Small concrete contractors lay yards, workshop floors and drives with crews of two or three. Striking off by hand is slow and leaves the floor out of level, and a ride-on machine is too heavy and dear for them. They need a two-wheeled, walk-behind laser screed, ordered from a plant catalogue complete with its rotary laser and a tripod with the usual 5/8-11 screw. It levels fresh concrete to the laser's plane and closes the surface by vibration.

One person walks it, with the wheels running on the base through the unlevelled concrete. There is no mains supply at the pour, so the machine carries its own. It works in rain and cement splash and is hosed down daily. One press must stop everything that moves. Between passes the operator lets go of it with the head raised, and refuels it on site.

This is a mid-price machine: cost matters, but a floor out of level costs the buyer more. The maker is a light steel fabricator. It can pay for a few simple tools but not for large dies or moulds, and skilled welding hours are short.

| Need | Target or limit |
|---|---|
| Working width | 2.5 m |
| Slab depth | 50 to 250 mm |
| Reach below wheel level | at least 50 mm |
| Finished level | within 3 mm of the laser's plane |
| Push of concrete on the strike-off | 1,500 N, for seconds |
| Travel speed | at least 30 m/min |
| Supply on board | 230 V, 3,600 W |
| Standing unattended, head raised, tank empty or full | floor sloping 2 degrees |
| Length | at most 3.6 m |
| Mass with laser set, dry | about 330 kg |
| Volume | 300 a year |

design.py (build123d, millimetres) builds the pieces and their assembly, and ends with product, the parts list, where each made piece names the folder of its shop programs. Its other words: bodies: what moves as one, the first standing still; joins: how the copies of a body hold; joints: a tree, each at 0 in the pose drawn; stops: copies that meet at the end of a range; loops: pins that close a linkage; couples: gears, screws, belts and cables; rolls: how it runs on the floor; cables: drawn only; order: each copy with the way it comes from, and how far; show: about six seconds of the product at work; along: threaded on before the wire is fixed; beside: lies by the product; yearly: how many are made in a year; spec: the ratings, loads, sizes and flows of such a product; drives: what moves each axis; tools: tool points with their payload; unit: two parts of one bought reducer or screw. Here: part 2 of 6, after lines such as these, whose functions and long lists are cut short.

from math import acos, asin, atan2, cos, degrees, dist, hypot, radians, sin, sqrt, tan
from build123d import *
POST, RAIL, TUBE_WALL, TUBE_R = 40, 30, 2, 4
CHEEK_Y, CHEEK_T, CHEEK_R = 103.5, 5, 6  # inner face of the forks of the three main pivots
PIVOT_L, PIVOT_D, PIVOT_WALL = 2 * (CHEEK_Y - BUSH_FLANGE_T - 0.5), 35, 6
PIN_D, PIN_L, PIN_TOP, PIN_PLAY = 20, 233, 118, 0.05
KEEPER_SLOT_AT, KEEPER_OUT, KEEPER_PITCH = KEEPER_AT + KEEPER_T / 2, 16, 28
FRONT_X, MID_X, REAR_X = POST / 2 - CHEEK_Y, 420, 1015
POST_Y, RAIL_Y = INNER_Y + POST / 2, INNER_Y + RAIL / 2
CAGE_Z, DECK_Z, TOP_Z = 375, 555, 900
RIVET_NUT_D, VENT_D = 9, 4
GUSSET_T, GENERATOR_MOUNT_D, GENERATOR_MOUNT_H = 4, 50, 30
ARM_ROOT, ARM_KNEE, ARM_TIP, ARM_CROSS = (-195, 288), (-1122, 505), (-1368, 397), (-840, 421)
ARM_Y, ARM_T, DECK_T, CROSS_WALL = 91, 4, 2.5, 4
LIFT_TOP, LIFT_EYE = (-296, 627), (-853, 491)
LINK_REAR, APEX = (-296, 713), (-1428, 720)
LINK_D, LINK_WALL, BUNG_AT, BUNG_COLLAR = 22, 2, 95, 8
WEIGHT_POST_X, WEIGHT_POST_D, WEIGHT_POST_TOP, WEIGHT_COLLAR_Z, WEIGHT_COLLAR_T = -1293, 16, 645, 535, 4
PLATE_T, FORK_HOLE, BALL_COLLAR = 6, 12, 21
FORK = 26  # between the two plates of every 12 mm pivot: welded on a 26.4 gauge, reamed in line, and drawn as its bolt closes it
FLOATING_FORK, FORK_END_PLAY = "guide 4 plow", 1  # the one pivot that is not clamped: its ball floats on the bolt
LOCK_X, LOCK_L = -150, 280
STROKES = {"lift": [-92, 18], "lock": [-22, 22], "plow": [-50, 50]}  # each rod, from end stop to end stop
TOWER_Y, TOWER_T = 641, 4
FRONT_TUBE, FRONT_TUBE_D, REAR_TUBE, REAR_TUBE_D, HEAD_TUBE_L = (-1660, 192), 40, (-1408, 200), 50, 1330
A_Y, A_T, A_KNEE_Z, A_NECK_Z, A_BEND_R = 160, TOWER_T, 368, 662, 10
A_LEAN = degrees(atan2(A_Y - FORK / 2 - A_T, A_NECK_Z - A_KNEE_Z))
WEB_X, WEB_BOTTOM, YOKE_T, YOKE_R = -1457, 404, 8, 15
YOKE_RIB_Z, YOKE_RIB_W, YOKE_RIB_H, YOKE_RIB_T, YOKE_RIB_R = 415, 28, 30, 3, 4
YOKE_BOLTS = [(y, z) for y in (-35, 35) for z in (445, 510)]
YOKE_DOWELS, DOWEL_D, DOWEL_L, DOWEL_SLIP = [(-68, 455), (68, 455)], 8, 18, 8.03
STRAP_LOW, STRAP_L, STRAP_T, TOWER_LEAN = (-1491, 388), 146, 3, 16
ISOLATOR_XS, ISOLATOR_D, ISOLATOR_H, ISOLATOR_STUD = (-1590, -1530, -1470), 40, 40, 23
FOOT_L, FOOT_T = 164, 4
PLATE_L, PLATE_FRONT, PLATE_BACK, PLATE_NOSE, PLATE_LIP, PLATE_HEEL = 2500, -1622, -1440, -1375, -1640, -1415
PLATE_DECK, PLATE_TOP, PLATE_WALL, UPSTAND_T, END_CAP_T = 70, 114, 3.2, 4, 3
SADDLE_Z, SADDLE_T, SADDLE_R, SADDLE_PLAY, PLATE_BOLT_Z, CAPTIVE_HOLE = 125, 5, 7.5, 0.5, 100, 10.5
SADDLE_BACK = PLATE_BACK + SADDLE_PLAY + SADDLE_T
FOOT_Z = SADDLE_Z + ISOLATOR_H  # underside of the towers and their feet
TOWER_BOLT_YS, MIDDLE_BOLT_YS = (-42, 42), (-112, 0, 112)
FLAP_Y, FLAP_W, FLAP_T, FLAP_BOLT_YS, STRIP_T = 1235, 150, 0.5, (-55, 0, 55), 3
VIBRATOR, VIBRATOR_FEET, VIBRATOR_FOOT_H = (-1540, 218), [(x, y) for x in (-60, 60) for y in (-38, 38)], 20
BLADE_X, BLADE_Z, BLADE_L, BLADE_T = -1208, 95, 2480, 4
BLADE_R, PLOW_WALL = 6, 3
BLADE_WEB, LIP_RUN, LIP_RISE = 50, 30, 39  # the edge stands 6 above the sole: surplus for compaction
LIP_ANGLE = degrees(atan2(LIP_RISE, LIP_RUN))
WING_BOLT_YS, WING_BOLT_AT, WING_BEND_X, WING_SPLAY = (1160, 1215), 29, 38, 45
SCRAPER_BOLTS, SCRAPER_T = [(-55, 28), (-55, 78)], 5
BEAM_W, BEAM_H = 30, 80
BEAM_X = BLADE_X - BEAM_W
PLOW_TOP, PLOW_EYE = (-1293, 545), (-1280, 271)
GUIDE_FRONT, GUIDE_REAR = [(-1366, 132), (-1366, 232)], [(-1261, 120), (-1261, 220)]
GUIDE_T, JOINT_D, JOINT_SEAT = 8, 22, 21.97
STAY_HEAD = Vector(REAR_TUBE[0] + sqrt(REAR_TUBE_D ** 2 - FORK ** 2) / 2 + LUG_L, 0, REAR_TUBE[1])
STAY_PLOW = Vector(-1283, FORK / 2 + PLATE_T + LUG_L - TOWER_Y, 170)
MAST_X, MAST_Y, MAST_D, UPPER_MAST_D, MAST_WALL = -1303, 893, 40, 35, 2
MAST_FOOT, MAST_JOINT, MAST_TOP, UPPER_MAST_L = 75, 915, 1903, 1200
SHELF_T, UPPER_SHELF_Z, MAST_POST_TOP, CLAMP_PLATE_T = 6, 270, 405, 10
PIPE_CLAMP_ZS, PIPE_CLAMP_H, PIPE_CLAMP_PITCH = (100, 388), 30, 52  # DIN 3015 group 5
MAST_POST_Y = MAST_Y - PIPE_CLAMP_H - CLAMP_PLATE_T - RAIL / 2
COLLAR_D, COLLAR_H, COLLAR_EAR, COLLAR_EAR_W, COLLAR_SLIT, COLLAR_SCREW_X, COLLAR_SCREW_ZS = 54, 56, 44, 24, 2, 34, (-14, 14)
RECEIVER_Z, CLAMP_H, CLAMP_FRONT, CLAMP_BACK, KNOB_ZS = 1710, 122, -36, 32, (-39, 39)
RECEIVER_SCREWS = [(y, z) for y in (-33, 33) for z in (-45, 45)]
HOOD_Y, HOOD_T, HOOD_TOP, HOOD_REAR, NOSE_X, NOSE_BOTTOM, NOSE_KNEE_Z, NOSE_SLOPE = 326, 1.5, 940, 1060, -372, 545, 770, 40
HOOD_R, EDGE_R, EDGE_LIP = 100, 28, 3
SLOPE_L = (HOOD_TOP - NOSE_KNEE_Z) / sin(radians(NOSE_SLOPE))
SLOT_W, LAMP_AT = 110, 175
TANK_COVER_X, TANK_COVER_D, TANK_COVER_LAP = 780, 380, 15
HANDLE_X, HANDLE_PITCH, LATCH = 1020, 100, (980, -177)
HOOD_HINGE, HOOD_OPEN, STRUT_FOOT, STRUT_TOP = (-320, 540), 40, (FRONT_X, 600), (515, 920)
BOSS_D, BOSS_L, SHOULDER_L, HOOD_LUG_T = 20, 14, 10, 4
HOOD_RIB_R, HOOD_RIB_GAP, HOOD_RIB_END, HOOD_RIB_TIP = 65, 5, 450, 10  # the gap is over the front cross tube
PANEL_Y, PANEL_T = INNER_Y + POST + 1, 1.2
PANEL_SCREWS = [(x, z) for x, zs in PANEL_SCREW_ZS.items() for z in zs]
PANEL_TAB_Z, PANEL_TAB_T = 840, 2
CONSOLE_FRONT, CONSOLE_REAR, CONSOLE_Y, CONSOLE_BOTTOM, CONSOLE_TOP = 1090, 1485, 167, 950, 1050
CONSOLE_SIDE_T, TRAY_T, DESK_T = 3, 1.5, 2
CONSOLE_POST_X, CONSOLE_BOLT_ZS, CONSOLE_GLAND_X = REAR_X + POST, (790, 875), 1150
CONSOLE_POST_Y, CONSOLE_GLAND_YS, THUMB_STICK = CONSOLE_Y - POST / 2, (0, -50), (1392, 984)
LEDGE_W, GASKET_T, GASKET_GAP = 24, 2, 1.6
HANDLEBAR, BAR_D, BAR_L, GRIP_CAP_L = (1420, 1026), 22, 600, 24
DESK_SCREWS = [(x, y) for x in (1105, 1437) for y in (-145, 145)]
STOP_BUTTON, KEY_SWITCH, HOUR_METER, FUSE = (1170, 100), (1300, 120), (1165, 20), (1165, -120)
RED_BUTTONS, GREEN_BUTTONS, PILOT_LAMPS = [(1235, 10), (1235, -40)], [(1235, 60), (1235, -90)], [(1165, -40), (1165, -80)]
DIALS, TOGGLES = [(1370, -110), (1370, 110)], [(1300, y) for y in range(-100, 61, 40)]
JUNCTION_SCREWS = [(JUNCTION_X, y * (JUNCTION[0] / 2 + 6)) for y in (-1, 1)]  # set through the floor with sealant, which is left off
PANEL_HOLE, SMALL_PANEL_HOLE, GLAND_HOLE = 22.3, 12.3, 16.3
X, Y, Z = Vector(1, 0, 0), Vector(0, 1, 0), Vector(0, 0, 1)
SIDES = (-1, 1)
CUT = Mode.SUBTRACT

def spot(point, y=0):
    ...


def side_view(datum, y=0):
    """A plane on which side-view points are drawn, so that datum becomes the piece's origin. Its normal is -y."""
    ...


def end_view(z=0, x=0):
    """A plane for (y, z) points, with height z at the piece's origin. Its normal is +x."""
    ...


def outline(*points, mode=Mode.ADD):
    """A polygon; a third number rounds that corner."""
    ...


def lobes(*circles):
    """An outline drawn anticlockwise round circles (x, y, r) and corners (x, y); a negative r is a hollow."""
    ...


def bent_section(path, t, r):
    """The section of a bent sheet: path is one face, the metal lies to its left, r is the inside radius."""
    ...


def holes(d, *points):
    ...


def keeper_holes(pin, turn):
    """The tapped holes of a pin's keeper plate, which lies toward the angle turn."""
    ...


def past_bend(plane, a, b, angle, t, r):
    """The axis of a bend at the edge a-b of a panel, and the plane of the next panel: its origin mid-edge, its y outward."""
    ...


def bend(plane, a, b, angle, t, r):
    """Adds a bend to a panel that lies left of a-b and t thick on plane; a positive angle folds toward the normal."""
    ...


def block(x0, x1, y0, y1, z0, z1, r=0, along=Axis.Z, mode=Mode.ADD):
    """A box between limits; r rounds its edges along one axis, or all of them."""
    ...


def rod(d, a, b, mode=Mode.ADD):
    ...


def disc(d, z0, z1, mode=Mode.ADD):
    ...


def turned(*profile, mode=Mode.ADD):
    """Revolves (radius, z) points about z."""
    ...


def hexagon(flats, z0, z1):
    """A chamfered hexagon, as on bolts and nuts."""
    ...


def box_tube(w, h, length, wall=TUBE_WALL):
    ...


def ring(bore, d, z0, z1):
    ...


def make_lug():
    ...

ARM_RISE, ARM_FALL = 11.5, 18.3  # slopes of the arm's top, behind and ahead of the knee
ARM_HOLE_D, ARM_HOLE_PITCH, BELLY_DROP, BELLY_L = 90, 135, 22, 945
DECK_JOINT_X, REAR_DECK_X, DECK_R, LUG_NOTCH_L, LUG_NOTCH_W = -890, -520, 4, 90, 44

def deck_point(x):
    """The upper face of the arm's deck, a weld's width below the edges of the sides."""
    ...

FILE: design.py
def make_arm_belly():
    """Closes the arm to a box against the head's roll, and turns up to the deck at the knee. x counts from the root; one hole clears the lugs."""
    depth = (deck_point(ARM_ROOT[0])[1] - ARM_ROOT[1]) * cos(radians(ARM_RISE)) + BELLY_DROP - DECK_T
    with BuildPart() as part:
        with BuildSketch(Plane.XZ):
            bent_section([(-BELLY_L, depth), (-BELLY_L, 0), (0, 0)], DECK_T, DECK_R)
        extrude(amount=ARM_Y, both=True)
        with Locations(*[(k * ARM_HOLE_PITCH - dist(ARM_ROOT, ARM_CROSS), 0) for k in range(-1, 5)]):
            Hole(ARM_HOLE_D / 2)
    return part.part


def make_arm_cross_tube():
    with BuildPart() as part:
        add(ring(PIVOT_D - 2 * CROSS_WALL, PIVOT_D, -ARM_Y, ARM_Y))
        rod(VENT_D, (0, 0, 55), (-PIVOT_D, 0, 55), CUT)
    return part.part


def make_arm_lug():
    with BuildPart() as part:
        with BuildSketch(side_view(LIFT_EYE)):
            lobes((*ARM_CROSS, 30), (*LIFT_EYE, 20))
            holes(FORK_HOLE, LIFT_EYE)
            holes(PIVOT_D + 0.4, ARM_CROSS)
        extrude(amount=PLATE_T / 2, both=True)
    return part.part


WEIGHT_POST_L = WEIGHT_POST_TOP - deck_point(WEIGHT_POST_X)[1]


def make_weight_post():
    """Takes the weight discs that trim the plate's pressure on the concrete."""
    with BuildPart() as part:
        disc(WEIGHT_POST_D, -10, WEIGHT_POST_L)
        split(bisect_by=Plane((0, 0, 0), z_dir=Z.rotate(Axis.Y, -ARM_FALL)))
    return part.part


def make_weight_collar():
    return ring(WEIGHT_POST_D + 0.3, 54, 0, WEIGHT_COLLAR_T)


LINK_TUBE_L = dist(LINK_REAR, APEX) - 2 * (BUNG_AT + BUNG_COLLAR)


def make_link_tube():
    with BuildPart() as part:
        add(ring(LINK_D - 2 * LINK_WALL, LINK_D, 0, LINK_TUBE_L))
        rod(6.5, (-LINK_D, 0, LINK_TUBE_L / 2), (LINK_D, 0, LINK_TUBE_L / 2), CUT)  # for a tommy bar
    return part.part


def make_bung():
    with BuildPart() as part:
        turned((6, 0), (LINK_D / 2 - 1, 0), (LINK_D / 2, 1), (LINK_D / 2, BUNG_COLLAR), (8.85, BUNG_COLLAR), (8.85, 24), (8, 25), (6, 25))
    return part.part


def ball_eye(d, way):
    """The eye of a spherical joint at the origin, its bore along y and its neck toward z * way."""
    rod(d, (0, -3.5, 0), (0, 3.5, 0))
    block(-7, 7, -3.5, 3.5, 0, way * 28)
    add(Solid.make_sphere(9.03), mode=CUT)


def make_link_rod_end():
    with BuildPart() as part:
        ball_eye(34, 1)
        turned((0, 18), (6, 18), (8, 22), (8, 55), (6, 60), (6, 134), (5, 135), (0, 135))
    return part.part


def make_joint_ball(width=FORK):
    """The inner ring of a spherical joint with its two flanged spacers, which bear on 230 mm2 of each fork plate."""
    with BuildPart() as part:
        Sphere(9)
        half = [(BALL_COLLAR / 2, width / 2), (BALL_COLLAR / 2, FORK / 2 - 2.5), (7.5, FORK / 2 - 5.5)]
        turned((0, width / 2), *half, *[(r, -z) for r, z in half[::-1]], (0, -width / 2))
        disc(FORK_HOLE, -FORK, FORK, CUT)
    return part.part


def make_short_joint_ball():
    """Its spacers have thinner flanges, which stay clear of both plow hangers. It is greased on its bolt."""
    return make_joint_ball(FORK - FORK_END_PLAY)


def make_joint_ring():
    with BuildPart() as part:
        disc(JOINT_D, -3.5, 3.5)
        chamfer(part.edges().filter_by(GeomType.CIRCLE), 0.3)
        Sphere(9.03, mode=CUT)
    return part.part


ACTUATORS = {  # rear pin to the tube's mouth, tube, rod, motor, motor's offset, gearbox height, motor's length
    "plow": (195, 34, 20, 40, 42, 30, 72),
    "lift": (381, 42, 25, 52, 54, 45, 125),
    "lock": (226, 38, 22, 44, 46, 38, 85),
}
RAM_LENGTHS = {"plow": dist(PLOW_TOP, PLOW_EYE), "lift": dist(LIFT_TOP, LIFT_EYE), "lock": LOCK_L}
GEARBOX_AT, PISTON_L, PISTON_STEP = 27, 16, 8


def actuator_case(kind):
    """The rear pin is the origin, the rod points to +z, the motor lies at -x."""
    mouth, tube, bar, motor, offset, gear, can = ACTUATORS[kind]
    top, (drawn_in, run_out) = GEARBOX_AT + gear, STROKES[kind]
    with BuildPart() as part:
        for z, height, width in ((GEARBOX_AT, gear / 2, motor + 4), (GEARBOX_AT + gear / 2, 1, motor + 2), (GEARBOX_AT + gear / 2 + 1, gear / 2 - 1, motor + 4)):
            with BuildSketch(Plane.XY.offset(z)):  # the gearbox's two halves and their seam
                with Locations((-offset / 2, 0)):
                    SlotCenterToCenter(offset, width)
            extrude(amount=height)
        fillet(part.edges().group_by(Axis.Z)[0], 4)
        ball_eye(28, 1)
        turned((0, top), (tube / 2, top), (tube / 2, mouth - 14), (tube / 2 + 1.5, mouth - 14), (tube / 2 + 1.5, mouth, 2), (0, mouth))  # tube and wiper cap
        if kind == "plow":
            with PolarLocations(tube / 2 - 1, 4, 45):
                disc(7, top, mouth - 15)  # the extruded tube's screw ribs
        rod(motor, (-offset, 0, top), (-offset, 0, top + can - 14))
        rod(motor - 3, (-offset, 0, top), (-offset, 0, top + can))
        rod(13, (-offset, 0, GEARBOX_AT + gear / 2), (-offset - motor / 2 - 8, 0, GEARBOX_AT + gear / 2))  # socket
        disc(bar + 0.1, top, mouth, CUT)
        disc(bar + PISTON_STEP + 0.1, top, top + PISTON_L + run_out - drawn_in, CUT)  # its ends stop the rod
    return part.part


def actuator_rod(kind):
    _, _, bar, _, _, gear, _ = ACTUATORS[kind]
    foot = GEARBOX_AT + gear - RAM_LENGTHS[kind] - STROKES[kind][0]
    with BuildPart() as part:
        ball_eye(28, -1)
        turned((0, -20), (6, -20), (bar / 2, -27), (bar / 2, foot), (0, foot))
        disc(bar + PISTON_STEP, foot, foot + PISTON_L)  # nut or piston
    return part.part


# ---------------------------------------------------------------- Head frame
def make_tower_plate():
    def front_edge(z, r):
        """A circle at height z that touches the leaning front edge."""
        return STRAP_LOW[0] + (z - STRAP_LOW[1]) * tan(radians(TOWER_LEAN)) + r / cos(radians(TOWER_LEAN)), z, r

    with BuildPart() as part:
        with BuildSketch(side_view(REAR_TUBE)):
            lobes((*FRONT_TUBE, FRONT_TUBE[1] - FOOT_Z), (-1425, FOOT_Z - 15, -15), (*GUIDE_FRONT[0], 18), (*GUIDE_FRONT[1], 18), (-1325, 495, -32),
                  (*PLOW_TOP, 18), front_edge(545, 42), front_edge(282, -60))
            holes(FRONT_TUBE_D + 0.4, FRONT_TUBE)
            holes(REAR_TUBE_D + 0.4, REAR_TUBE)
            holes(FORK_HOLE, PLOW_TOP, *GUIDE_FRONT)
            with Locations((ISOLATOR_XS[1], FOOT_Z)):
                Rectangle(FOOT_L + 0.4, 2 * FOOT_T, mode=CUT)  # the foot is let in
        extrude(amount=TOWER_T / 2, both=True)
    return part.part


def make_tower_strap():
    with BuildPart() as part:
        block(0, STRAP_T, -FORK / 2, FORK / 2, 0, STRAP_L)
    return part.part


def make_tower_foot():
    with BuildPart() as part:
        with BuildSketch():
            RectangleRounded(FOOT_L, 48, 6)
            holes(9, *[(x - ISOLATOR_XS[1], 0) for x in ISOLATOR_XS])
        extrude(amount=FOOT_T)
    return part.part


def make_front_tube():
    return ring(FRONT_TUBE_D - 2 * TUBE_WALL, FRONT_TUBE_D, -HEAD_TUBE_L / 2, HEAD_TUBE_L / 2)


def make_rear_tube():
    return ring(REAR_TUBE_D - 2 * TUBE_WALL, REAR_TUBE_D, -HEAD_TUBE_L / 2, HEAD_TUBE_L / 2)


def tube_plug(d):
    """Its three fins are 0.6 larger than the tube's bore."""
    r = d / 2 - TUBE_WALL - 1.5
    with BuildPart() as part:
        turned((0, 3), (d / 2, 3, 2), (d / 2, 0), (r, 0), (r, -12), (r - 1.2, -12), (r - 1.2, 1.6), (0, 1.6))
        for z in (-3, -6.5, -10):
            turned((r, z), (r + 1.8, z), (r + 1.8, z - 0.4), (r, z - 1.2))
    return part.part


def make_right_a_side():
    """Upright at the foot, leaning in, and upright again at the apex."""
    half = tan(radians(A_LEAN / 2))
    knee, neck = A_KNEE_Z - (A_BEND_R + A_T) * half, A_NECK_Z + A_BEND_R * half
    run = (A_NECK_Z - A_KNEE_Z) / cos(radians(A_LEAN)) - (2 * A_BEND_R + A_T) * half
    front, back, neck_front, neck_back = -1531, -1390, -1476, -1398
    middle, neck_middle = (front + back) / 2, (neck_front + neck_back) / 2
    foot = side_view(REAR_TUBE)
    with BuildPart() as part:
        with BuildSketch(foot):
            lobes((*FRONT_TUBE, 28), (*REAR_TUBE, 33), (back + 20, 245, -20), (back, knee), (front, knee), (-1597, 272, -50))
            holes(FRONT_TUBE_D + 0.4, FRONT_TUBE)
            holes(REAR_TUBE_D + 0.4, REAR_TUBE)
        extrude(amount=A_T)
        leaning = bend(foot, (back, knee), (front, knee), A_LEAN, A_T, A_BEND_R)
        top_edge = (neck_back - middle, run), (neck_front - middle, run)
        with BuildSketch(leaning):
            outline((front - middle, 0), (back - middle, 0), *top_edge)
        extrude(amount=A_T)
        eye = (APEX[0] - neck_middle, APEX[1] - neck)
        with BuildSketch(bend(leaning, *top_edge, -A_LEAN, A_T, A_BEND_R)):
            lobes((neck_front - neck_middle, 0), (neck_back - neck_middle, 0), (eye[0] - 5, eye[1] - 3, 34))
            holes(FORK_HOLE, eye)
        extrude(amount=A_T)
    return part.part


def make_left_a_side():
    with BuildPart() as part:
        mirror(make_right_a_side(), Plane.XZ)
    return part.part


def make_a_web():
    def edge(z):
        return A_Y - (z - A_KNEE_Z) * tan(radians(A_LEAN)) - A_T / cos(radians(A_LEAN)) - 0.2

    low, high, face = WEB_BOTTOM + YOKE_T + YOKE_R, 535, end_view(ARM_TIP[1], -YOKE_T)
    with BuildPart() as part:
        with BuildSketch(face):
            outline((-edge(low), low), (edge(low), low), (edge(high), high), (-edge(high), high))
            holes(11, *YOKE_BOLTS)
            holes(DOWEL_D, *YOKE_DOWELS)
        extrude(amount=YOKE_T)
        with BuildSketch(bend(face, (-edge(low), low), (edge(low), low), -90, YOKE_T, YOKE_R)):
            Rectangle(2 * edge(low - YOKE_R), 30, align=(Align.CENTER, Align.MIN))  # reaches both sides, and is welded to them
        extrude(amount=YOKE_T)
    return part.part


def make_head_yoke():
    half, low, high, root, base = CHEEK_Y - YOKE_R, 398, 445, WEB_X + YOKE_T + YOKE_R, end_view(ARM_TIP[1])
    with BuildPart() as part:
        with BuildSketch(base):
            outline((-half, low), (half, low), (half, high), (55, 530, 10), (-55, 530, 10), (-half, high))
            holes(11, *YOKE_BOLTS)
            holes(DOWEL_SLIP, *YOKE_DOWELS)
        extrude(amount=YOKE_T)
        bend(base, (half, low), (half, high), 90, YOKE_T, YOKE_R)
        bend(base, (-half, high), (-half, low), 90, YOKE_T, YOKE_R)
        with BuildSketch(*[side_view((WEB_X, ARM_TIP[1]), y) for y in (-CHEEK_Y, CHEEK_Y + YOKE_T)]):
            lobes((root, low), (root + 22, low), (*ARM_TIP, 24), (ARM_TIP[0] + KEEPER_PITCH / 2, ARM_TIP[1] + KEEPER_OUT, 10), (root + 22, high), (root, high))
            holes(PIN_D, ARM_TIP)
            keeper_holes(ARM_TIP, 90)
        extrude(amount=YOKE_T)
    return part.part


def make_yoke_rib():
    """A channel, welded to the yoke's back and cheeks: the box holds the cheeks against the head's roll. Its cut corners clear the bends and vent it."""
    half, end = YOKE_RIB_H / 2, CHEEK_Y - 0.2
    with BuildPart() as part:
        with BuildSketch(Plane.XZ):
            bent_section([(0, -half), (YOKE_RIB_W, -half), (YOKE_RIB_W, half), (0, half)], YOKE_RIB_T, YOKE_RIB_R)
        extrude(amount=end, both=True)
        chamfer(part.edges().filter_by(Axis.Z).group_by(Axis.X)[0], YOKE_R)
    return part.part


# ---------------------------------------------------------------- Vibrating plate
PLATE_DATUM = (PLATE_FRONT, 0)
SADDLE_BOLT_YS = [*[s * TOWER_Y + y for s in SIDES for y in TOWER_BOLT_YS], *MIDDLE_BOLT_YS]
PLATE_BEVEL = 35  # 41 degrees on the plow's side


def make_vibrating_plate():
    w, rib, inner = PLATE_WALL, -1505, PLATE_FRONT + UPSTAND_T
    with BuildPart() as part:
        with BuildSketch(side_view(PLATE_DATUM)):
            outline((PLATE_LIP, 0, 1), (PLATE_HEEL, 0, 8), (PLATE_NOSE, PLATE_BEVEL, 6), (PLATE_NOSE, PLATE_DECK, 5), (PLATE_BACK, PLATE_DECK, 2),
                    (PLATE_BACK, PLATE_TOP, 2), (PLATE_BACK - UPSTAND_T, PLATE_TOP, 1), (PLATE_BACK - UPSTAND_T, PLATE_DECK, 2), (inner, PLATE_DECK, 2),
                    (inner, PLATE_TOP, 1), (PLATE_FRONT, PLATE_TOP, 2), (PLATE_FRONT, 5, 3), (PLATE_LIP, 4, 1))
            outline((inner, w, 2), (rib, w, 2), (rib, PLATE_DECK - w, 2), (inner, PLATE_DECK - w, 2), mode=CUT)  # two cells
            outline((rib + w, w, 2), (PLATE_HEEL - 1.4, w, 4), (PLATE_NOSE - w, PLATE_BEVEL + 1.6, 2), (PLATE_NOSE - w, PLATE_DECK - w, 2), (rib + w, PLATE_DECK - w, 2), mode=CUT)
        extrude(amount=PLATE_L / 2, both=True)
        for y in SADDLE_BOLT_YS:
            rod(CAPTIVE_HOLE, (0, y, PLATE_BOLT_Z), (PLATE_BACK - PLATE_FRONT, y, PLATE_BOLT_Z), CUT)
        for y in [s * (FLAP_Y + y) for s in SIDES for y in FLAP_BOLT_YS[:2]]:
            rod(9, (0, y, PLATE_BOLT_Z), (UPSTAND_T, y, PLATE_BOLT_Z), CUT)
    return part.part


def make_plate_end_cap():
    with BuildPart() as part:
        with BuildSketch(side_view(PLATE_DATUM)):
            outline((PLATE_FRONT + 1, 1, 2), (PLATE_HEEL, 1, 8), (PLATE_NOSE - 1, PLATE_BEVEL, 6), (PLATE_NOSE - 1, PLATE_DECK - 1, 4), (PLATE_FRONT + 1, PLATE_DECK - 1, 2))
        extrude(amount=END_CAP_T / 2, both=True)
    return part.part


def saddle(width, bolt_ys, top_d, top_holes):
    """A bridge over the plate's two upstands; the coat fills most of its play, and its bolts close the rest."""
    with BuildPart() as part:
        with BuildSketch(side_view((PLATE_FRONT, SADDLE_Z))):
            bent_section([(SADDLE_BACK, 86), (SADDLE_BACK, SADDLE_Z), (PLATE_FRONT - SADDLE_T, SADDLE_Z), (PLATE_FRONT - SADDLE_T, 86)], SADDLE_T, SADDLE_R)
        extrude(amount=width / 2, both=True)
        for y in bolt_ys:
            rod(9, (-SADDLE_T, y, PLATE_BOLT_Z - SADDLE_Z), (SADDLE_BACK - PLATE_FRONT, y, PLATE_BOLT_Z - SADDLE_Z), CUT)
        for x, y in top_holes:
            rod(top_d, (x - PLATE_FRONT, y, 0), (x - PLATE_FRONT, y, -SADDLE_T), CUT)
    return part.part


def make_tower_saddle():
    return saddle(120, TOWER_BOLT_YS, CAPTIVE_HOLE, [(x, 0) for x in ISOLATOR_XS])


def make_vibrator_saddle():
    return saddle(260, MIDDLE_BOLT_YS, 9, [(VIBRATOR[0] + x, y) for x, y in VIBRATOR_FEET])


def make_flap():
    with BuildPart() as part:
        with BuildSketch(side_view((PLATE_FRONT, PLATE_BOLT_Z))):
            bent_section([(PLATE_FRONT - 92, 1), (PLATE_FRONT, 17), (PLATE_FRONT, PLATE_TOP)], FLAP_T, 80)
        extrude(amount=FLAP_W / 2, both=True)
        for y in FLAP_BOLT_YS:
            rod(9, (0, y, 0), (-FLAP_T, y, 0), CUT)
    return part.part


def make_flap_strip():
    with BuildPart() as part:
        with BuildSketch(end_view()):
            RectangleRounded(FLAP_W, 28, 3)
            holes(9, *[(y, 0) for y in FLAP_BOLT_YS])
        extrude(amount=-STRIP_T)
    return part.part


def rubber_mount(d, height, thread, stud):
    """Tapped at z = 0, with a stud on its other plate."""
    r, core, deep = d / 2, thread / 2, thread + 4
    with BuildPart() as part:
        turned((core, 0), (r, 0), (r, 2.5), (r - 1, 4), (r - 1, height - 4), (r, height - 2.5), (r, height), (core, height),
               (core, height + stud - 1), (core - 1, height + stud), (0, height + stud), (0, deep), (core, deep))
    return part.part


def make_isolator():
    """Six of 60 N/mm tune plate against head frame to 24 Hz: of the vibrator's 500 N at 50 Hz, under 100 N reach the frame."""
    return rubber_mount(ISOLATOR_D, ISOLATOR_H, 8, ISOLATOR_STUD)


def make_generator_mount():
    return rubber_mount(GENERATOR_MOUNT_D, GENERATOR_MOUNT_H, 10, 20)


def make_vibrator_case():
    base = SADDLE_Z - VIBRATOR[1]
    with BuildPart() as part:
        rod(92, (0, -55, 0), (0, 55, 0))
        for y in (-55, -20, -4, 12, 47):
            rod(102, (0, y, 0), (0, y + 8, 0))  # end flanges and ribs
        for s in SIDES:
            block(-72, 72, s * 18, s * 56, base, base + VIBRATOR_FOOT_H, 8)
            block(-34, 34, s * 24, s * 46, base, -20)
        block(-58, -30, -17, 17, -66, -25, 4, Axis.X)  # terminal box
        rod(15.1, (0, -55, 0), (0, 55, 0), CUT)
        rod(51, (0, -35.1, 0), (0, 35.1, 0), CUT)
        for x, y in VIBRATOR_FEET:
            rod(9, (x, y, base), (x, y, base + VIBRATOR_FOOT_H), CUT)
    return part.part


def make_vibrator_cover():
    with BuildPart() as part:
        turned((44, 0), (44, 60, 8), (0, 60), (0, 58.5), (42.5, 58.5, 6.5), (42.5, 0))
    return part.part


def make_vibrator_rotor():
    with BuildPart() as part:
        rod(15, (0, -102, 0), (0, 102, 0))
        rod(50, (0, -35, 0), (0, 35, 0))
    return part.part


def make_eccentric_stack():
    """Twelve leaves under a nut, ten set against two: both stacks give 5.1 kg mm, or 500 N at 50 Hz."""
    with BuildPart() as part:
        for way, z0, z1 in ((-1, 0, 20), (1, 20, 24)):
            with BuildSketch(Plane.XY.offset(z0)):
                Circle(32)
                with Locations((-way * 40, 0)):
                    Rectangle(80, 80, mode=CUT)
                Circle(13)
            extrude(amount=z1 - z0)
        hexagon(22, 24, 32)
        disc(15, 0, 32, CUT)
    return part.part


# ---------------------------------------------------------------- Plow
def lip_plane(way):
    """The front face of the blade's upper (1) or lower (-1) lip at the wing bolts; its normal points into the metal."""
    along = Vector(cos(radians(LIP_ANGLE)), 0, way * sin(radians(LIP_ANGLE)))
    return Plane(Z * (way * BLADE_WEB) + along * WING_BOLT_AT, Y, (abs(along.Z), 0, -way * along.X))


def make_plow_blade():
    with BuildPart() as part:
        with BuildSketch(Plane.XZ):
            bent_section([(LIP_RUN, BLADE_WEB + LIP_RISE), (0, BLADE_WEB), (0, -BLADE_WEB), (LIP_RUN, -BLADE_WEB - LIP_RISE)], BLADE_T, BLADE_R)
        extrude(amount=BLADE_L / 2, both=True)
        with BuildSketch(*[lip_plane(way) for way in SIDES]):
            with Locations(*[(s * y, 0) for s in SIDES for y in WING_BOLT_YS]):
                Circle(4.5)
        extrude(amount=BLADE_T, mode=CUT)
    return part.part


def make_plow_beam():
    with BuildPart() as part:
        box_tube(BEAM_H, BEAM_W, BLADE_L - 2, PLOW_WALL)
    return part.part


WING_HALF = BLADE_WEB + LIP_RISE
WING_EDGE = (WING_BEND_X, -WING_HALF), (WING_BEND_X, WING_HALF), WING_SPLAY, BLADE_T, BLADE_R


def make_plow_wing():
    """Closes the blade's end and splays back, to keep the surplus in front of the blade."""
    with BuildPart() as part:
        with BuildSketch():
            outline(*WING_EDGE[:2], (5, WING_HALF, 5), (-BEAM_W - 2, BLADE_WEB, 5), (-BEAM_W - 2, -BLADE_WEB, 5), (5, -WING_HALF, 5))
        extrude(amount=BLADE_T)
        with BuildSketch(bend(Plane.XY, *WING_EDGE)):
            outline((-WING_HALF, 0), (WING_HALF, 0), (WING_HALF, 100, 5), (-WING_HALF, 100, 5))
            holes(9, *[(s * u, v) for s in SIDES for u, v in SCRAPER_BOLTS])
        extrude(amount=BLADE_T)
    return part.part


TAB_L = 2 * (BLADE_L / 2 - sum(WING_BOLT_YS) / 2)


def make_wing_tab():
    with BuildPart() as part:
        with BuildSketch():
            Rectangle(TAB_L, 28)
            holes(9, *[(y - sum(WING_BOLT_YS) / 2, 0) for y in WING_BOLT_YS])
        extrude(amount=BLADE_T)
    return part.part


def make_scraper():
    with BuildPart() as part:
        with BuildSketch():
            with Locations((0, 60)):
                RectangleRounded(76, 110, 5)
            holes(9, *[(0, v) for _, v in SCRAPER_BOLTS])
        extrude(amount=-SCRAPER_T)
    return part.part


def make_scraper_strip():
    with BuildPart() as part:
        with BuildSketch():
            with Locations((0, 55)):
                RectangleRounded(28, 90, 3)
            holes(9, *[(0, v) for _, v in SCRAPER_BOLTS])
        extrude(amount=-STRIP_T)
    return part.part


def make_plow_hanger():
    with BuildPart() as part:
        with BuildSketch(side_view(PLOW_EYE)):
            outline((BEAM_X, 62), (BEAM_X, 270, 10), (-1262, 289, 10), (-1302, 289, 18), (-1302, 110, 10), (-1270, 62, 10))
            holes(FORK_HOLE, PLOW_EYE, *GUIDE_REAR)
        extrude(amount=PLATE_T / 2, both=True)
    return part.part


def flat_link(length):
    with BuildPart() as part:
        with BuildSketch() as shape:
            Rectangle(length, 20, align=(Align.MIN, Align.CENTER))
            with Locations((0, 0), (length, 0)):
                Circle(18)
            fillet([v for v in shape.vertices() if abs(abs(v.Y) - 10) < 0.01], 10)
            holes(JOINT_SEAT, (0, 0), (length, 0))
        extrude(amount=GUIDE_T / 2, both=True)
    return part.part


def make_guide_link():
    return flat_link(dist(GUIDE_FRONT[0], GUIDE_REAR[0]))


def make_cross_stay():
    return flat_link((STAY_PLOW - STAY_HEAD).length)


def make_mast_gusset():
    """y counts outward from the mast post."""
    with BuildPart() as part:
        with BuildSketch(end_view(MAST_FOOT)):
            outline((-150, 62, 4), (22, 62, 4), (22, 285, 4), (-80, 285, 4), (-150, 135, 10))
        extrude(amount=SHELF_T / 2, both=True)
    return part.part


SHELF_BACK = BEAM_X - SHELF_T - MAST_X

def make_lower_shelf():
    """Carries the post, and the mast's foot."""
    with BuildPart() as part:
        with BuildSketch():
            outline((SHELF_BACK, -75), (SHELF_BACK, 18), (24, 79, 10), (-24, 79, 10), (-24, -24, 10))
            holes(10, (0, 0), (0, MAST_Y - MAST_POST_Y))  # drains
        extrude(amount=SHELF_T / 2, both=True)
    return part.part


def make_upper_shelf():
    with BuildPart() as part:
        with BuildSketch():
            outline((SHELF_BACK, -75), (SHELF_BACK, 11), (RAIL / 2, 11), (RAIL / 2, -RAIL / 2, 2), (-11, -RAIL / 2), (-11, -28, 4))
        extrude(amount=SHELF_T / 2, both=True)
    return part.part


def make_mast_post():
    with BuildPart() as part:
        box_tube(RAIL, RAIL, MAST_POST_TOP - MAST_FOOT, PLOW_WALL)
    return part.part


def make_mast_web():
    """Joins post and gusset to one beam, against a push on the mast."""
    with BuildPart() as part:
        block(RAIL / 2, SHELF_BACK, -SHELF_T / 2, SHELF_T / 2, 0, UPPER_SHELF_Z - MAST_FOOT - SHELF_T)
    return part.part


def make_stay_lug():
    return make_lug()


def make_clamp_plate():
    with BuildPart() as part:
        with BuildSketch():
            RectangleRounded(72, 30, 3)
            holes(6, *[(s * PIPE_CLAMP_PITCH / 2, 0) for s in SIDES])
        extrude(amount=-CLAMP_PLATE_T)
    return part.part


def make_pipe_clamp_half():
    with BuildPart() as part:
        block(-35.5, 35.5, -15, 15, 0.5, PIPE_CLAMP_H, 4)
        rod(MAST_D, (0, -15, 0), (0, 15, 0), CUT)
        for s in SIDES:
            rod(7, (s * PIPE_CLAMP_PITCH / 2, 0, 0), (s * PIPE_CLAMP_PITCH / 2, 0, PIPE_CLAMP_H), CUT)
    return part.part


def make_pipe_clamp_cover():
    with BuildPart() as part:
        with BuildSketch():
            RectangleRounded(71, 30, 4)
            holes(7, *[(s * PIPE_CLAMP_PITCH / 2, 0) for s in SIDES])
        extrude(amount=3)
    return part.part


# ---------------------------------------------------------------- Masts and receivers
def make_lower_mast():
    return ring(MAST_D - 2 * MAST_WALL, MAST_D, 0, MAST_JOINT - MAST_FOOT)


def make_upper_mast():
    return ring(UPPER_MAST_D - 2 * MAST_WALL, UPPER_MAST_D, -UPPER_MAST_L, 0)


COLLAR_PLAY, COLLAR_FILLET, COLLAR_TIP_R, CROSS_SLIT_X = 0.3, 9, 3, 8


def make_mast_collar():
    """A slit collar: its lower screw grips the lower mast, its upper screw the upper one."""
    with BuildPart() as part:
        with BuildSketch() as shape:
            Circle(COLLAR_D / 2)
            outline((0, -COLLAR_EAR_W / 2), (COLLAR_EAR, -COLLAR_EAR_W / 2, COLLAR_TIP_R), (COLLAR_EAR, COLLAR_EAR_W / 2, COLLAR_TIP_R), (0, COLLAR_EAR_W / 2))
            fillet([v for v in shape.vertices() if abs(hypot(v.X, v.Y) - COLLAR_D / 2) < 0.01 and v.X > 0], COLLAR_FILLET)
        extrude(amount=COLLAR_H / 2, both=True)
        disc(MAST_D + COLLAR_PLAY, -COLLAR_H, 0, CUT)
        disc(UPPER_MAST_D + COLLAR_PLAY, 0, COLLAR_H, CUT)
        block(0, COLLAR_EAR, -COLLAR_SLIT / 2, COLLAR_SLIT / 2, -COLLAR_H, COLLAR_H, mode=CUT)
        block(CROSS_SLIT_X, COLLAR_D, -COLLAR_D, COLLAR_D, -COLLAR_SLIT / 2, COLLAR_SLIT / 2, mode=CUT)  # lets each half close by itself
        for z in COLLAR_SCREW_ZS:
            rod(6.6, (COLLAR_SCREW_X, 0, z), (COLLAR_SCREW_X, COLLAR_D, z), CUT)
            rod(11, (COLLAR_SCREW_X, COLLAR_EAR_W / 2 - 1, z), (COLLAR_SCREW_X, COLLAR_D, z), CUT)
            rod(6, (COLLAR_SCREW_X, 0, z), (COLLAR_SCREW_X, -COLLAR_D, z), CUT)
    return part.part


def make_receiver_clamp():
    """An extrusion with a vee, into which two knobs press the mast."""
    vee, flange = UPPER_MAST_D / sqrt(2) + 0.02, CLAMP_BACK - 6
    with BuildPart() as part:
        with BuildSketch():
            half = [(CLAMP_FRONT, 26, 4), (flange, 26, 1), (flange, 40, 1), (CLAMP_BACK, 40, 1)]
            outline(*half, *[(x, -y, r) for x, y, r in half[::-1]])
            outline((vee, 0, 3), (vee - 19.5, 19.5, 3), (CLAMP_FRONT + 12, 19.5, 3), (CLAMP_FRONT + 12, -19.5, 3), (vee - 19.5, -19.5, 3), mode=CUT)
        extrude(amount=CLAMP_H / 2, both=True)
        for z in KNOB_ZS:
            rod(8, (CLAMP_FRONT, 0, z), (0, 0, z), CUT)
        for y, z in RECEIVER_SCREWS:
            rod(5.5, (flange, y, z), (CLAMP_BACK, y, z), CUT)
    return part.part


def star_knob(d, thread, stud):
    """DIN 6336."""
    with BuildPart() as part:
        with BuildSketch(Plane.XY.offset(0.33 * d)) as star:
            Circle(d / 2)
            with PolarLocations(0.56 * d, 7):
                Circle(0.16 * d, mode=CUT)
            fillet(star.vertices(), d / 20)
        extrude(amount=0.32 * d)
        turned((0, -stud), (thread / 2 - 1, -stud), (thread / 2, 1 - stud), (thread / 2, 0), (0.18 * d, 0), (0.22 * d, 0.33 * d), (0, 0.33 * d))
    return part.part


RECEIVER_AXIS, RECEIVER_SOCKET, WINDOW_LOW, WINDOW_HIGH = 62, 38, -36, 153  # from the middle of the clamp's back
WINDOW_D, RECEIVER_CAP_H, SPINE_T, SPINE_W = 62, 59, 24, 52
RECEIVER_ENDS = ((WINDOW_LOW, -1), (WINDOW_HIGH, 1))


def make_receiver_body():
    """A spine with a pad for the clamp, and a flared cap at each end of the window."""
    with BuildPart() as part:
        block(0, SPINE_T, -SPINE_W / 2, SPINE_W / 2, WINDOW_LOW - 52, WINDOW_HIGH + 52, 4)
        block(0, 14, -40, 40, -CLAMP_H / 2, CLAMP_H / 2, 3)
        for face, way in RECEIVER_ENDS:
            with BuildSketch(Plane((RECEIVER_AXIS, 0, face), X, Y * -way)):
                outline((0, 0), (38, 0, 2), (38, 15, 6), (28, 28, 10), (26, RECEIVER_CAP_H, 4), (0, RECEIVER_CAP_H))
            revolve(axis=Axis((RECEIVER_AXIS, 0, 0), Z))
            block(8, RECEIVER_AXIS, -21, 21, face, face + way * RECEIVER_CAP_H, 4)
        for y, z in RECEIVER_SCREWS:
            rod(5, (0, y, z), (12, y, z), CUT)
    return part.part


def make_receiver_cap_screw():
    """The head of a screw that holds a cap to the spine."""
    with BuildPart() as part:
        turned((0, 0), (5, 0), (5, 3.5, 2), (0, 3.5))
        hex_socket(3, 3.5, 2)
    return part.part


def make_receiver_window():
    with BuildPart() as part:
        with BuildSketch(Plane.XY.offset(WINDOW_LOW)):
            outline((SPINE_T, -21), (RECEIVER_AXIS, -21), (RECEIVER_AXIS, 21), (SPINE_T, 21))
            with Locations((RECEIVER_AXIS, 0)):
                Circle(WINDOW_D / 2)
                with PolarLocations(WINDOW_D / 2, 5, -120, 300):
                    Circle(1.5)  # ribs
        extrude(amount=WINDOW_HIGH - WINDOW_LOW)
    return part.part


def make_receiver_plug():
    with BuildPart() as part:
        turned((0, 0), (9, 0), (9, -10), (12, -10), (12, -28), (9, -30), (9, -52), (11, -52), (11, -62), (5, -68), (0, -68))
    return part.part


# ---------------------------------------------------------------- Hood and side panels
NOSE_BENDS = (NOSE_SLOPE, 90 - NOSE_SLOPE)
SETBACKS = [HOOD_R * tan(radians(a / 2)) for a in NOSE_BENDS]
BROW = (NOSE_X + SLOPE_L * cos(radians(NOSE_SLOPE)) + SETBACKS[0], HOOD_TOP - HOOD_R)  # centres of the two bends
CHIN = (NOSE_X + HOOD_R, NOSE_KNEE_Z - SETBACKS[1])
SKIN_Y = HOOD_Y - EDGE_R


def make_hood():
    """Top, slope and nose in one sheet, each with rolled side edges. On every panel y runs away from the rear edge."""
    lengths = HOOD_REAR - BROW[0], SLOPE_L - sum(SETBACKS), CHIN[1] - NOSE_BOTTOM
    slot, inside = SLOT_W / 2, HOOD_R - HOOD_T
    top = Plane((0, 0, -HOOD_T), Y, Z)
    with BuildPart() as part:
        with BuildSketch(top):
            Rectangle(2 * SKIN_Y, lengths[0], align=(Align.CENTER, Align.MIN))
            holes(6.6, *[(s * HANDLE_PITCH / 2, HOOD_REAR - HANDLE_X) for s in SIDES])
            holes(PANEL_HOLE, (LATCH[1], HOOD_REAR - LATCH[0]))
            holes(TANK_COVER_D - 2 * TANK_COVER_LAP, (0, HOOD_REAR - TANK_COVER_X))
        extrude(amount=HOOD_T)
        slope = bend(top, (SKIN_Y, lengths[0]), (-SKIN_Y, lengths[0]), -NOSE_BENDS[0], HOOD_T, inside)
        with BuildSketch(slope):
            Rectangle(2 * SKIN_Y, lengths[1], align=(Align.CENTER, Align.MIN))
            holes(10.5, (0, SLOPE_L - SETBACKS[0] - LAMP_AT))
            with Locations((0, lengths[1])):
                SlotCenterToCenter(10, SLOT_W, rotation=90, mode=CUT)
        extrude(amount=HOOD_T)
        for a, b in ((SKIN_Y, slot), (-slot, -SKIN_Y)):
            bend(slope, (a, lengths[1]), (b, lengths[1]), -NOSE_BENDS[1], HOOD_T, inside)
        nose = past_bend(slope, (SKIN_Y, lengths[1]), (-SKIN_Y, lengths[1]), -NOSE_BENDS[1], HOOD_T, inside)[1]
        with BuildSketch(nose):
            for s in SIDES:
                outline((s * slot, 0), (s * SKIN_Y, 0), (s * SKIN_Y, lengths[2]), (s * slot, lengths[2], 8))
        extrude(amount=HOOD_T)
        for panel, length in zip((top, slope, nose), lengths):
            for a, b in (((SKIN_Y, 0), (SKIN_Y, length)), ((-SKIN_Y, length), (-SKIN_Y, 0))):
                with BuildSketch(bend(panel, a, b, -90, HOOD_T, EDGE_R - HOOD_T)):
                    Rectangle(length, EDGE_LIP, align=(Align.CENTER, Align.MIN))
                extrude(amount=HOOD_T)
    return part.part


def make_tank_cover():
    """The round panel in the hood's top, over the fuel tank."""
    with BuildPart() as part:
        disc(TANK_COVER_D, 0, HOOD_T)
    return part.part


def make_hood_trim():
    """Runs along the hood's rear edge."""
    with BuildPart() as part:
        for lip, x, mode in ((1.75, 3, Mode.ADD), (0, 0, CUT)):
            with BuildSketch(end_view(x=x)):
                y, foot = HOOD_Y + lip, 0.5 - TRIM_INSET
                bent_section([(y, foot), (y, lip), (-y, lip), (-y, foot)], HOOD_T + 2 * lip, EDGE_R - HOOD_T - lip)
            extrude(amount=-8, mode=mode)
    return part.part


def hood_corner(angle):
    """A pressed patch that carries the rolled edge round a bend of the nose; the bend's axis is z."""
    with BuildPart() as part:
        with BuildSketch(Plane.XZ.rotated((0, 0, -angle / 2))):
            with Locations((HOOD_R - EDGE_R, 0)):
                Circle(EDGE_R)
                Circle(EDGE_R - HOOD_T, mode=CUT)
                Rectangle(EDGE_R, EDGE_R, align=Align.MIN, mode=Mode.INTERSECT)
            with Locations((HOOD_R - EDGE_R, EDGE_R)):
                Rectangle(EDGE_LIP, HOOD_T, align=Align.MAX)
        revolve(axis=Axis.Z, revolution_arc=angle)
    return part.part


def make_brow_corner():
    return hood_corner(NOSE_BENDS[0])


def make_chin_corner():
    return hood_corner(NOSE_BENDS[1])


def make_hinge_lug():
    """Runs on as a rib, stitch welded under the skin as far as the strut lug, and carries the gas spring's thrust round the nose."""
    skin, top = HOOD_R - HOOD_T, HOOD_TOP - HOOD_T
    over_tube = (FRONT_X - POST / 2, TOP_Z + HOOD_RIB_GAP - HOOD_RIB_R)
    with BuildPart() as part:
        with BuildSketch(side_view(HOOD_HINGE)):
            lobes((NOSE_X + HOOD_T, NOSE_BOTTOM + 4), (*HOOD_HINGE, 14), (*CHIN, -HOOD_RIB_R), (*over_tube, -HOOD_RIB_R),
                  (HOOD_RIB_END, top - HOOD_RIB_TIP), (HOOD_RIB_END, top), (*BROW, skin), (*CHIN, skin))
            holes(10.3, HOOD_HINGE)
        extrude(amount=HOOD_LUG_T / 2, both=True)
    return part.part


def make_strut_lug():
    top = HOOD_TOP - HOOD_T - STRUT_TOP[1]
    with BuildPart() as part:
        with BuildSketch(Plane.XZ):
            lobes((-90, top), (-90, top - 10), (0, 0, 16), (90, top - 10), (90, top))
        extrude(amount=-HOOD_LUG_T)
    return part.part


def side_edge(inset):
    """The line of the hood's nose and top, inset from its skin, from the front foot to the rear end."""
    r = HOOD_R - inset
    return [(NOSE_X + inset, NOSE_BOTTOM + 3), (NOSE_X + inset, CHIN[1] + r * tan(radians(NOSE_BENDS[1] / 2)), r),
            (BROW[0] - r * tan(radians(NOSE_BENDS[0] / 2)), HOOD_TOP - inset, r), (HOOD_REAR, HOOD_TOP - inset)]


TRIM_INSET = EDGE_R + EDGE_LIP


def make_side_panel():
    with BuildPart() as part:
        with BuildSketch(side_view((0, DECK_Z))):
            outline(*side_edge(TRIM_INSET + 3), (HOOD_REAR, 683, 4), (672, 683, 95), (652, 500, 6), (-222, 500, 10))
            holes(6.6, *PANEL_SCREWS)
        extrude(amount=PANEL_T / 2, both=True)
    return part.part


def make_panel_tab():
    with BuildPart() as part:
        with BuildSketch():
            lobes((PANEL_Y - POST_Y, -22), (PANEL_Y - POST_Y, 22), (0, 0, 12))
            holes(7, (0, 0))
        extrude(amount=PANEL_TAB_T)
    return part.part


def make_edge_trim():
    with BuildPart() as part:
        with BuildSketch(side_view((0, DECK_Z))):
            outline(*side_edge(TRIM_INSET), *side_edge(TRIM_INSET + 8)[::-1])
        extrude(amount=2.5, both=True)
        with BuildSketch(side_view((0, DECK_Z))):
            outline(*side_edge(TRIM_INSET + 3), *side_edge(TRIM_INSET + 10)[::-1])
        extrude(amount=PANEL_T / 2, both=True, mode=CUT)
    return part.part


def make_hood_handle():
    half = HANDLE_PITCH / 2
    with BuildPart() as part:
        with BuildSketch(Plane.YZ):
            outline((-half - 10, 0), (-half + 8, 0), (-half + 10, 30, 6), (half - 10, 30, 6), (half - 8, 0), (half + 10, 0), (half + 5, 42, 12), (-half - 5, 42, 12))
        extrude(amount=10, both=True)
        for s in SIDES:
            rod(6, (0, s * half, 0), (0, s * half, 14), CUT)
    return part.part


LATCH_DROP = HOOD_TOP - (TOP_Z - RAIL)


def make_latch_body():
    with BuildPart() as part:
        turned((5.05, 5), (12, 5), (15, 0), (11, 0), (11, -18), (5.05, -18))
    return part.part


def make_latch_spindle():
    with BuildPart() as part:
        disc(10, -LATCH_DROP, 6)
        disc(16, -22, -18.1)
        disc(18, 5.1, 18)
        block(-18, 18, -4, 4, 16, 36, 3, None)
        block(-3.5, 3.5, -3.5, 3.5, -LATCH_DROP - 4, -LATCH_DROP)
    return part.part


def make_latch_tongue():
    with BuildPart() as part:
        with BuildSketch(Plane.YZ.offset(-10)):
            outline((-10, -4), (10, -4), (10, -2), (5, 0), (-5, 0), (-10, -2))  # its ramps draw the hood onto the trim
        extrude(amount=55)
        block(-3.5, 3.5, -3.5, 3.5, -4, 0, mode=CUT)
    return part.part


STRUT_L, STRUT_GLAND_AT = dist(STRUT_FOOT, STRUT_TOP), 400
STRUT_STROKE = ((spot(STRUT_TOP) - spot(HOOD_HINGE)).rotate(Axis.Y, -HOOD_OPEN) + spot(HOOD_HINGE) - spot(STRUT_FOOT)).length - STRUT_L


def strut_eye():
    rod(19, (0, -4.9, 0), (0, 4.9, 0))
    rod(10.1, (0, -5, 0), (0, 5, 0), CUT)


def make_strut_tube():
    with BuildPart() as part:
        disc(9, 7, 30)
        strut_eye()
        disc(22, 30, STRUT_GLAND_AT + 10)
        disc(18, 36, STRUT_GLAND_AT, CUT)
        disc(10.1, STRUT_GLAND_AT, STRUT_GLAND_AT + 10, CUT)
    return part.part


def make_strut_rod():
    piston = STRUT_GLAND_AT - STRUT_STROKE - STRUT_L
    with BuildPart() as part:
        disc(9, -20, -7)
        strut_eye()
        disc(10, piston, -20)
        disc(17.9, piston - 10, piston)
    return part.part


LAMP_WAY = Z.rotate(Axis.Y, -NOSE_SLOPE)


def make_lamp_body():
    with BuildPart() as part:
        disc(24, 0, 30)
        block(-14, 14, -30, 30, 0, 3, 2)  # bracket
        for s in SIDES:
            block(-12, 12, s * 27, s * 30, 0, 30)
        shank(10, 18)
        with Locations(Rot(0, NOSE_SLOPE, 0)):
            block(-52, -22, -50, 50, 2, 60, 8, Axis.X)
            for y in range(-36, 37, 12):
                block(-22, -10, y - 1.5, y + 1.5, 10, 54)  # fins
            block(-52, -48, -45, 45, 7, 55, 5, Axis.X, CUT)
    return part.part


def make_lamp_lens():
    with BuildPart() as part, Locations(Rot(0, NOSE_SLOPE, 0)):
        block(-51, -48, -45, 45, 7, 55, 5, Axis.X)
        for y in (-28, 0, 28):
            for z in (19, 43):
                rod(19, (-52.5, y, z), (-51, y, z))
    return part.part


# ---------------------------------------------------------------- Console and stand
CONSOLE_DATUM = (CONSOLE_FRONT, CONSOLE_TOP)
DESK_REAR = 1452


def make_console_side():
    front, top, low, rear = CONSOLE_FRONT - 4, CONSOLE_TOP + 4, CONSOLE_BOTTOM - 4, CONSOLE_REAR + 4
    leg = CONSOLE_POST_X - 17
    with BuildPart() as part:
        with BuildSketch(side_view(CONSOLE_DATUM)):
            outline((leg, 770, 5), (1120, 770, 15), (1190, low, 40), (rear, low, 4), (rear, 1022, 4), (DESK_REAR + 2, top, 4), (front + 56, top, 6),
                    (front + 56, 1125, 27), (front, 1125, 27), (front, TOP_Z - 5, 8), (leg, TOP_Z - 5, 5))
            holes(28, (front + 28, 1098))  # lifting ear
            holes(BAR_D + 0.3, HANDLEBAR)
            holes(9, *[(CONSOLE_POST_X, z) for z in CONSOLE_BOLT_ZS])
        extrude(amount=CONSOLE_SIDE_T / 2, both=True)
    return part.part


def make_right_console_side():
    with BuildPart() as part:
        add(make_console_side())
        with BuildSketch(side_view(CONSOLE_DATUM)):
            with Locations(THUMB_STICK):
                Circle(PANEL_HOLE / 2)
        extrude(amount=CONSOLE_SIDE_T, both=True, mode=CUT)
    return part.part


def make_console_tray():
    with BuildPart() as part:
        with BuildSketch(side_view(CONSOLE_DATUM)):
            bent_section([(CONSOLE_FRONT + LEDGE_W, CONSOLE_TOP), (CONSOLE_FRONT, CONSOLE_TOP), (CONSOLE_FRONT, CONSOLE_BOTTOM), (CONSOLE_REAR, CONSOLE_BOTTOM),
                          (CONSOLE_REAR, 1020), (DESK_REAR, CONSOLE_TOP), (DESK_REAR - LEDGE_W, CONSOLE_TOP)], TRAY_T, 2)
        extrude(amount=CONSOLE_Y, both=True)
        for x, y in DESK_SCREWS:
            rod(6.4, (x - CONSOLE_FRONT, y, 0), (x - CONSOLE_FRONT, y, -TRAY_T), CUT)
        for d, x, y in [*[(GLAND_HOLE, CONSOLE_GLAND_X, y) for y in CONSOLE_GLAND_YS], *[(4.5, *point) for point in JUNCTION_SCREWS]]:
            floor = Vector(x - CONSOLE_FRONT, y, CONSOLE_BOTTOM - CONSOLE_TOP)
            rod(d, floor, floor + Z * TRAY_T, CUT)
    return part.part


LARGE_CONTROLS = [STOP_BUTTON, KEY_SWITCH, HOUR_METER, *RED_BUTTONS, *GREEN_BUTTONS, *PILOT_LAMPS, *DIALS]


def desk_sheet(t, tighter=0):
    with BuildPart() as part:
        with BuildSketch(Plane((-CONSOLE_FRONT, 0, 0))):
            with Locations((CONSOLE_FRONT, 0)):
                RectangleRounded(DESK_REAR - CONSOLE_FRONT, 2 * CONSOLE_Y - 2, 3, align=(Align.MIN, Align.CENTER))
            holes(5.5, *DESK_SCREWS)
            holes(PANEL_HOLE - tighter, *LARGE_CONTROLS)  # IEC 60947-5-1, 22 mm
            holes(SMALL_PANEL_HOLE - tighter, FUSE, *TOGGLES)
        extrude(amount=t)
    return part.part


def make_console_desk():
    return desk_sheet(DESK_T)


def make_desk_gasket():
    """Squeezed by a fifth along the rim and under every control's nut."""
    return desk_sheet(GASKET_T, 0.5)


def make_console_ledge():
    with BuildPart() as part:
        block(LEDGE_W, DESK_REAR - CONSOLE_FRONT - LEDGE_W, -LEDGE_W / 2, LEDGE_W / 2, -TRAY_T, 0)
    return part.part


def make_handlebar():
    return ring(BAR_D - 2 * TUBE_WALL, BAR_D, -BAR_L / 2, BAR_L / 2)


def make_grip():
    bore = BAR_D / 2 - 0.3  # stretched onto the bar
    with BuildPart() as part:
        turned((bore, -120), (19, -120), (19, -115), (14.5, -112), (15.5, -60, 200), (14.5, -GRIP_CAP_L), (bore, -GRIP_CAP_L))
    return part.part


def make_grip_cap():
    with BuildPart() as part:
        turned((BAR_D / 2, -GRIP_CAP_L), (15, -GRIP_CAP_L), (17, 2 - GRIP_CAP_L), (17, 6, 5), (0, 6), (0, 0), (BAR_D / 2, 0))
    return part.part


CONTROL_DEPTH = 45


def panel_control(*head, d=22):
    """A panel unit: its head's profile, on a threaded barrel with a terminal block."""
    with BuildPart() as part:
        turned((0, -20), (d / 2, -20), (d / 2, 0), *head)
        block(-0.35 * d, 0.35 * d, -0.3 * d, 0.3 * d, -CONTROL_DEPTH, -20)
    return part.part


def make_stop_button():
    return panel_control((15, 0), (15, 12), (10, 12), (10, 22), (20, 22), (20, 36, 6), (0, 38))


def make_push_button():
    return panel_control((14.5, 0), (14.5, 9), (11.5, 10), (11.5, 15, 2), (0, 15))


def make_pilot_lamp():
    return panel_control((14, 0), (14, 4), (12, 4), (11, 14, 6), (0, 15))


def make_dial():
    return panel_control((22, 0), (22, 3), (16, 4), (14, 18, 2), (0, 18))


def make_thumb_stick():
    """Beside the right grip. Pushed fore or aft it drives, up or down it steers; let go, it springs back and the wheels stop."""
    return panel_control((15, 0), (15, 4), (8, 14), (4, 16), (4, 30), (9, 33), (9, 44, 4), (0, 44))


def make_fuse_holder():
    return panel_control((8.5, 0), (8.5, 4), (4, 4), (4, 11, 1), (0, 11), d=12)


def make_key_switch():
    with BuildPart() as part:
        add(panel_control((14.5, 0), (14.5, 8), (10, 11), (0, 11)))
        block(-10, 10, -1.2, 1.2, 10, 26, 4, Axis.Y)
    return part.part


def make_hour_meter():
    with BuildPart() as part:
        add(panel_control((14, 0), (14, 2), (0, 2)))
        block(-16, 16, -24, 24, 0, 9, 3)
        block(-7, 7, -18, 18, 8, 9, mode=CUT)
    return part.part


def make_toggle_switch():
    with BuildPart() as part:
        block(-15, 15, -9, 9, GASKET_GAP + DESK_T - CONTROL_DEPTH, 0)
        turned((0, 0), (6, 0), (6, 10), (1.8, 10), (3, 24, 1.5), (0, 24))
    return part.part
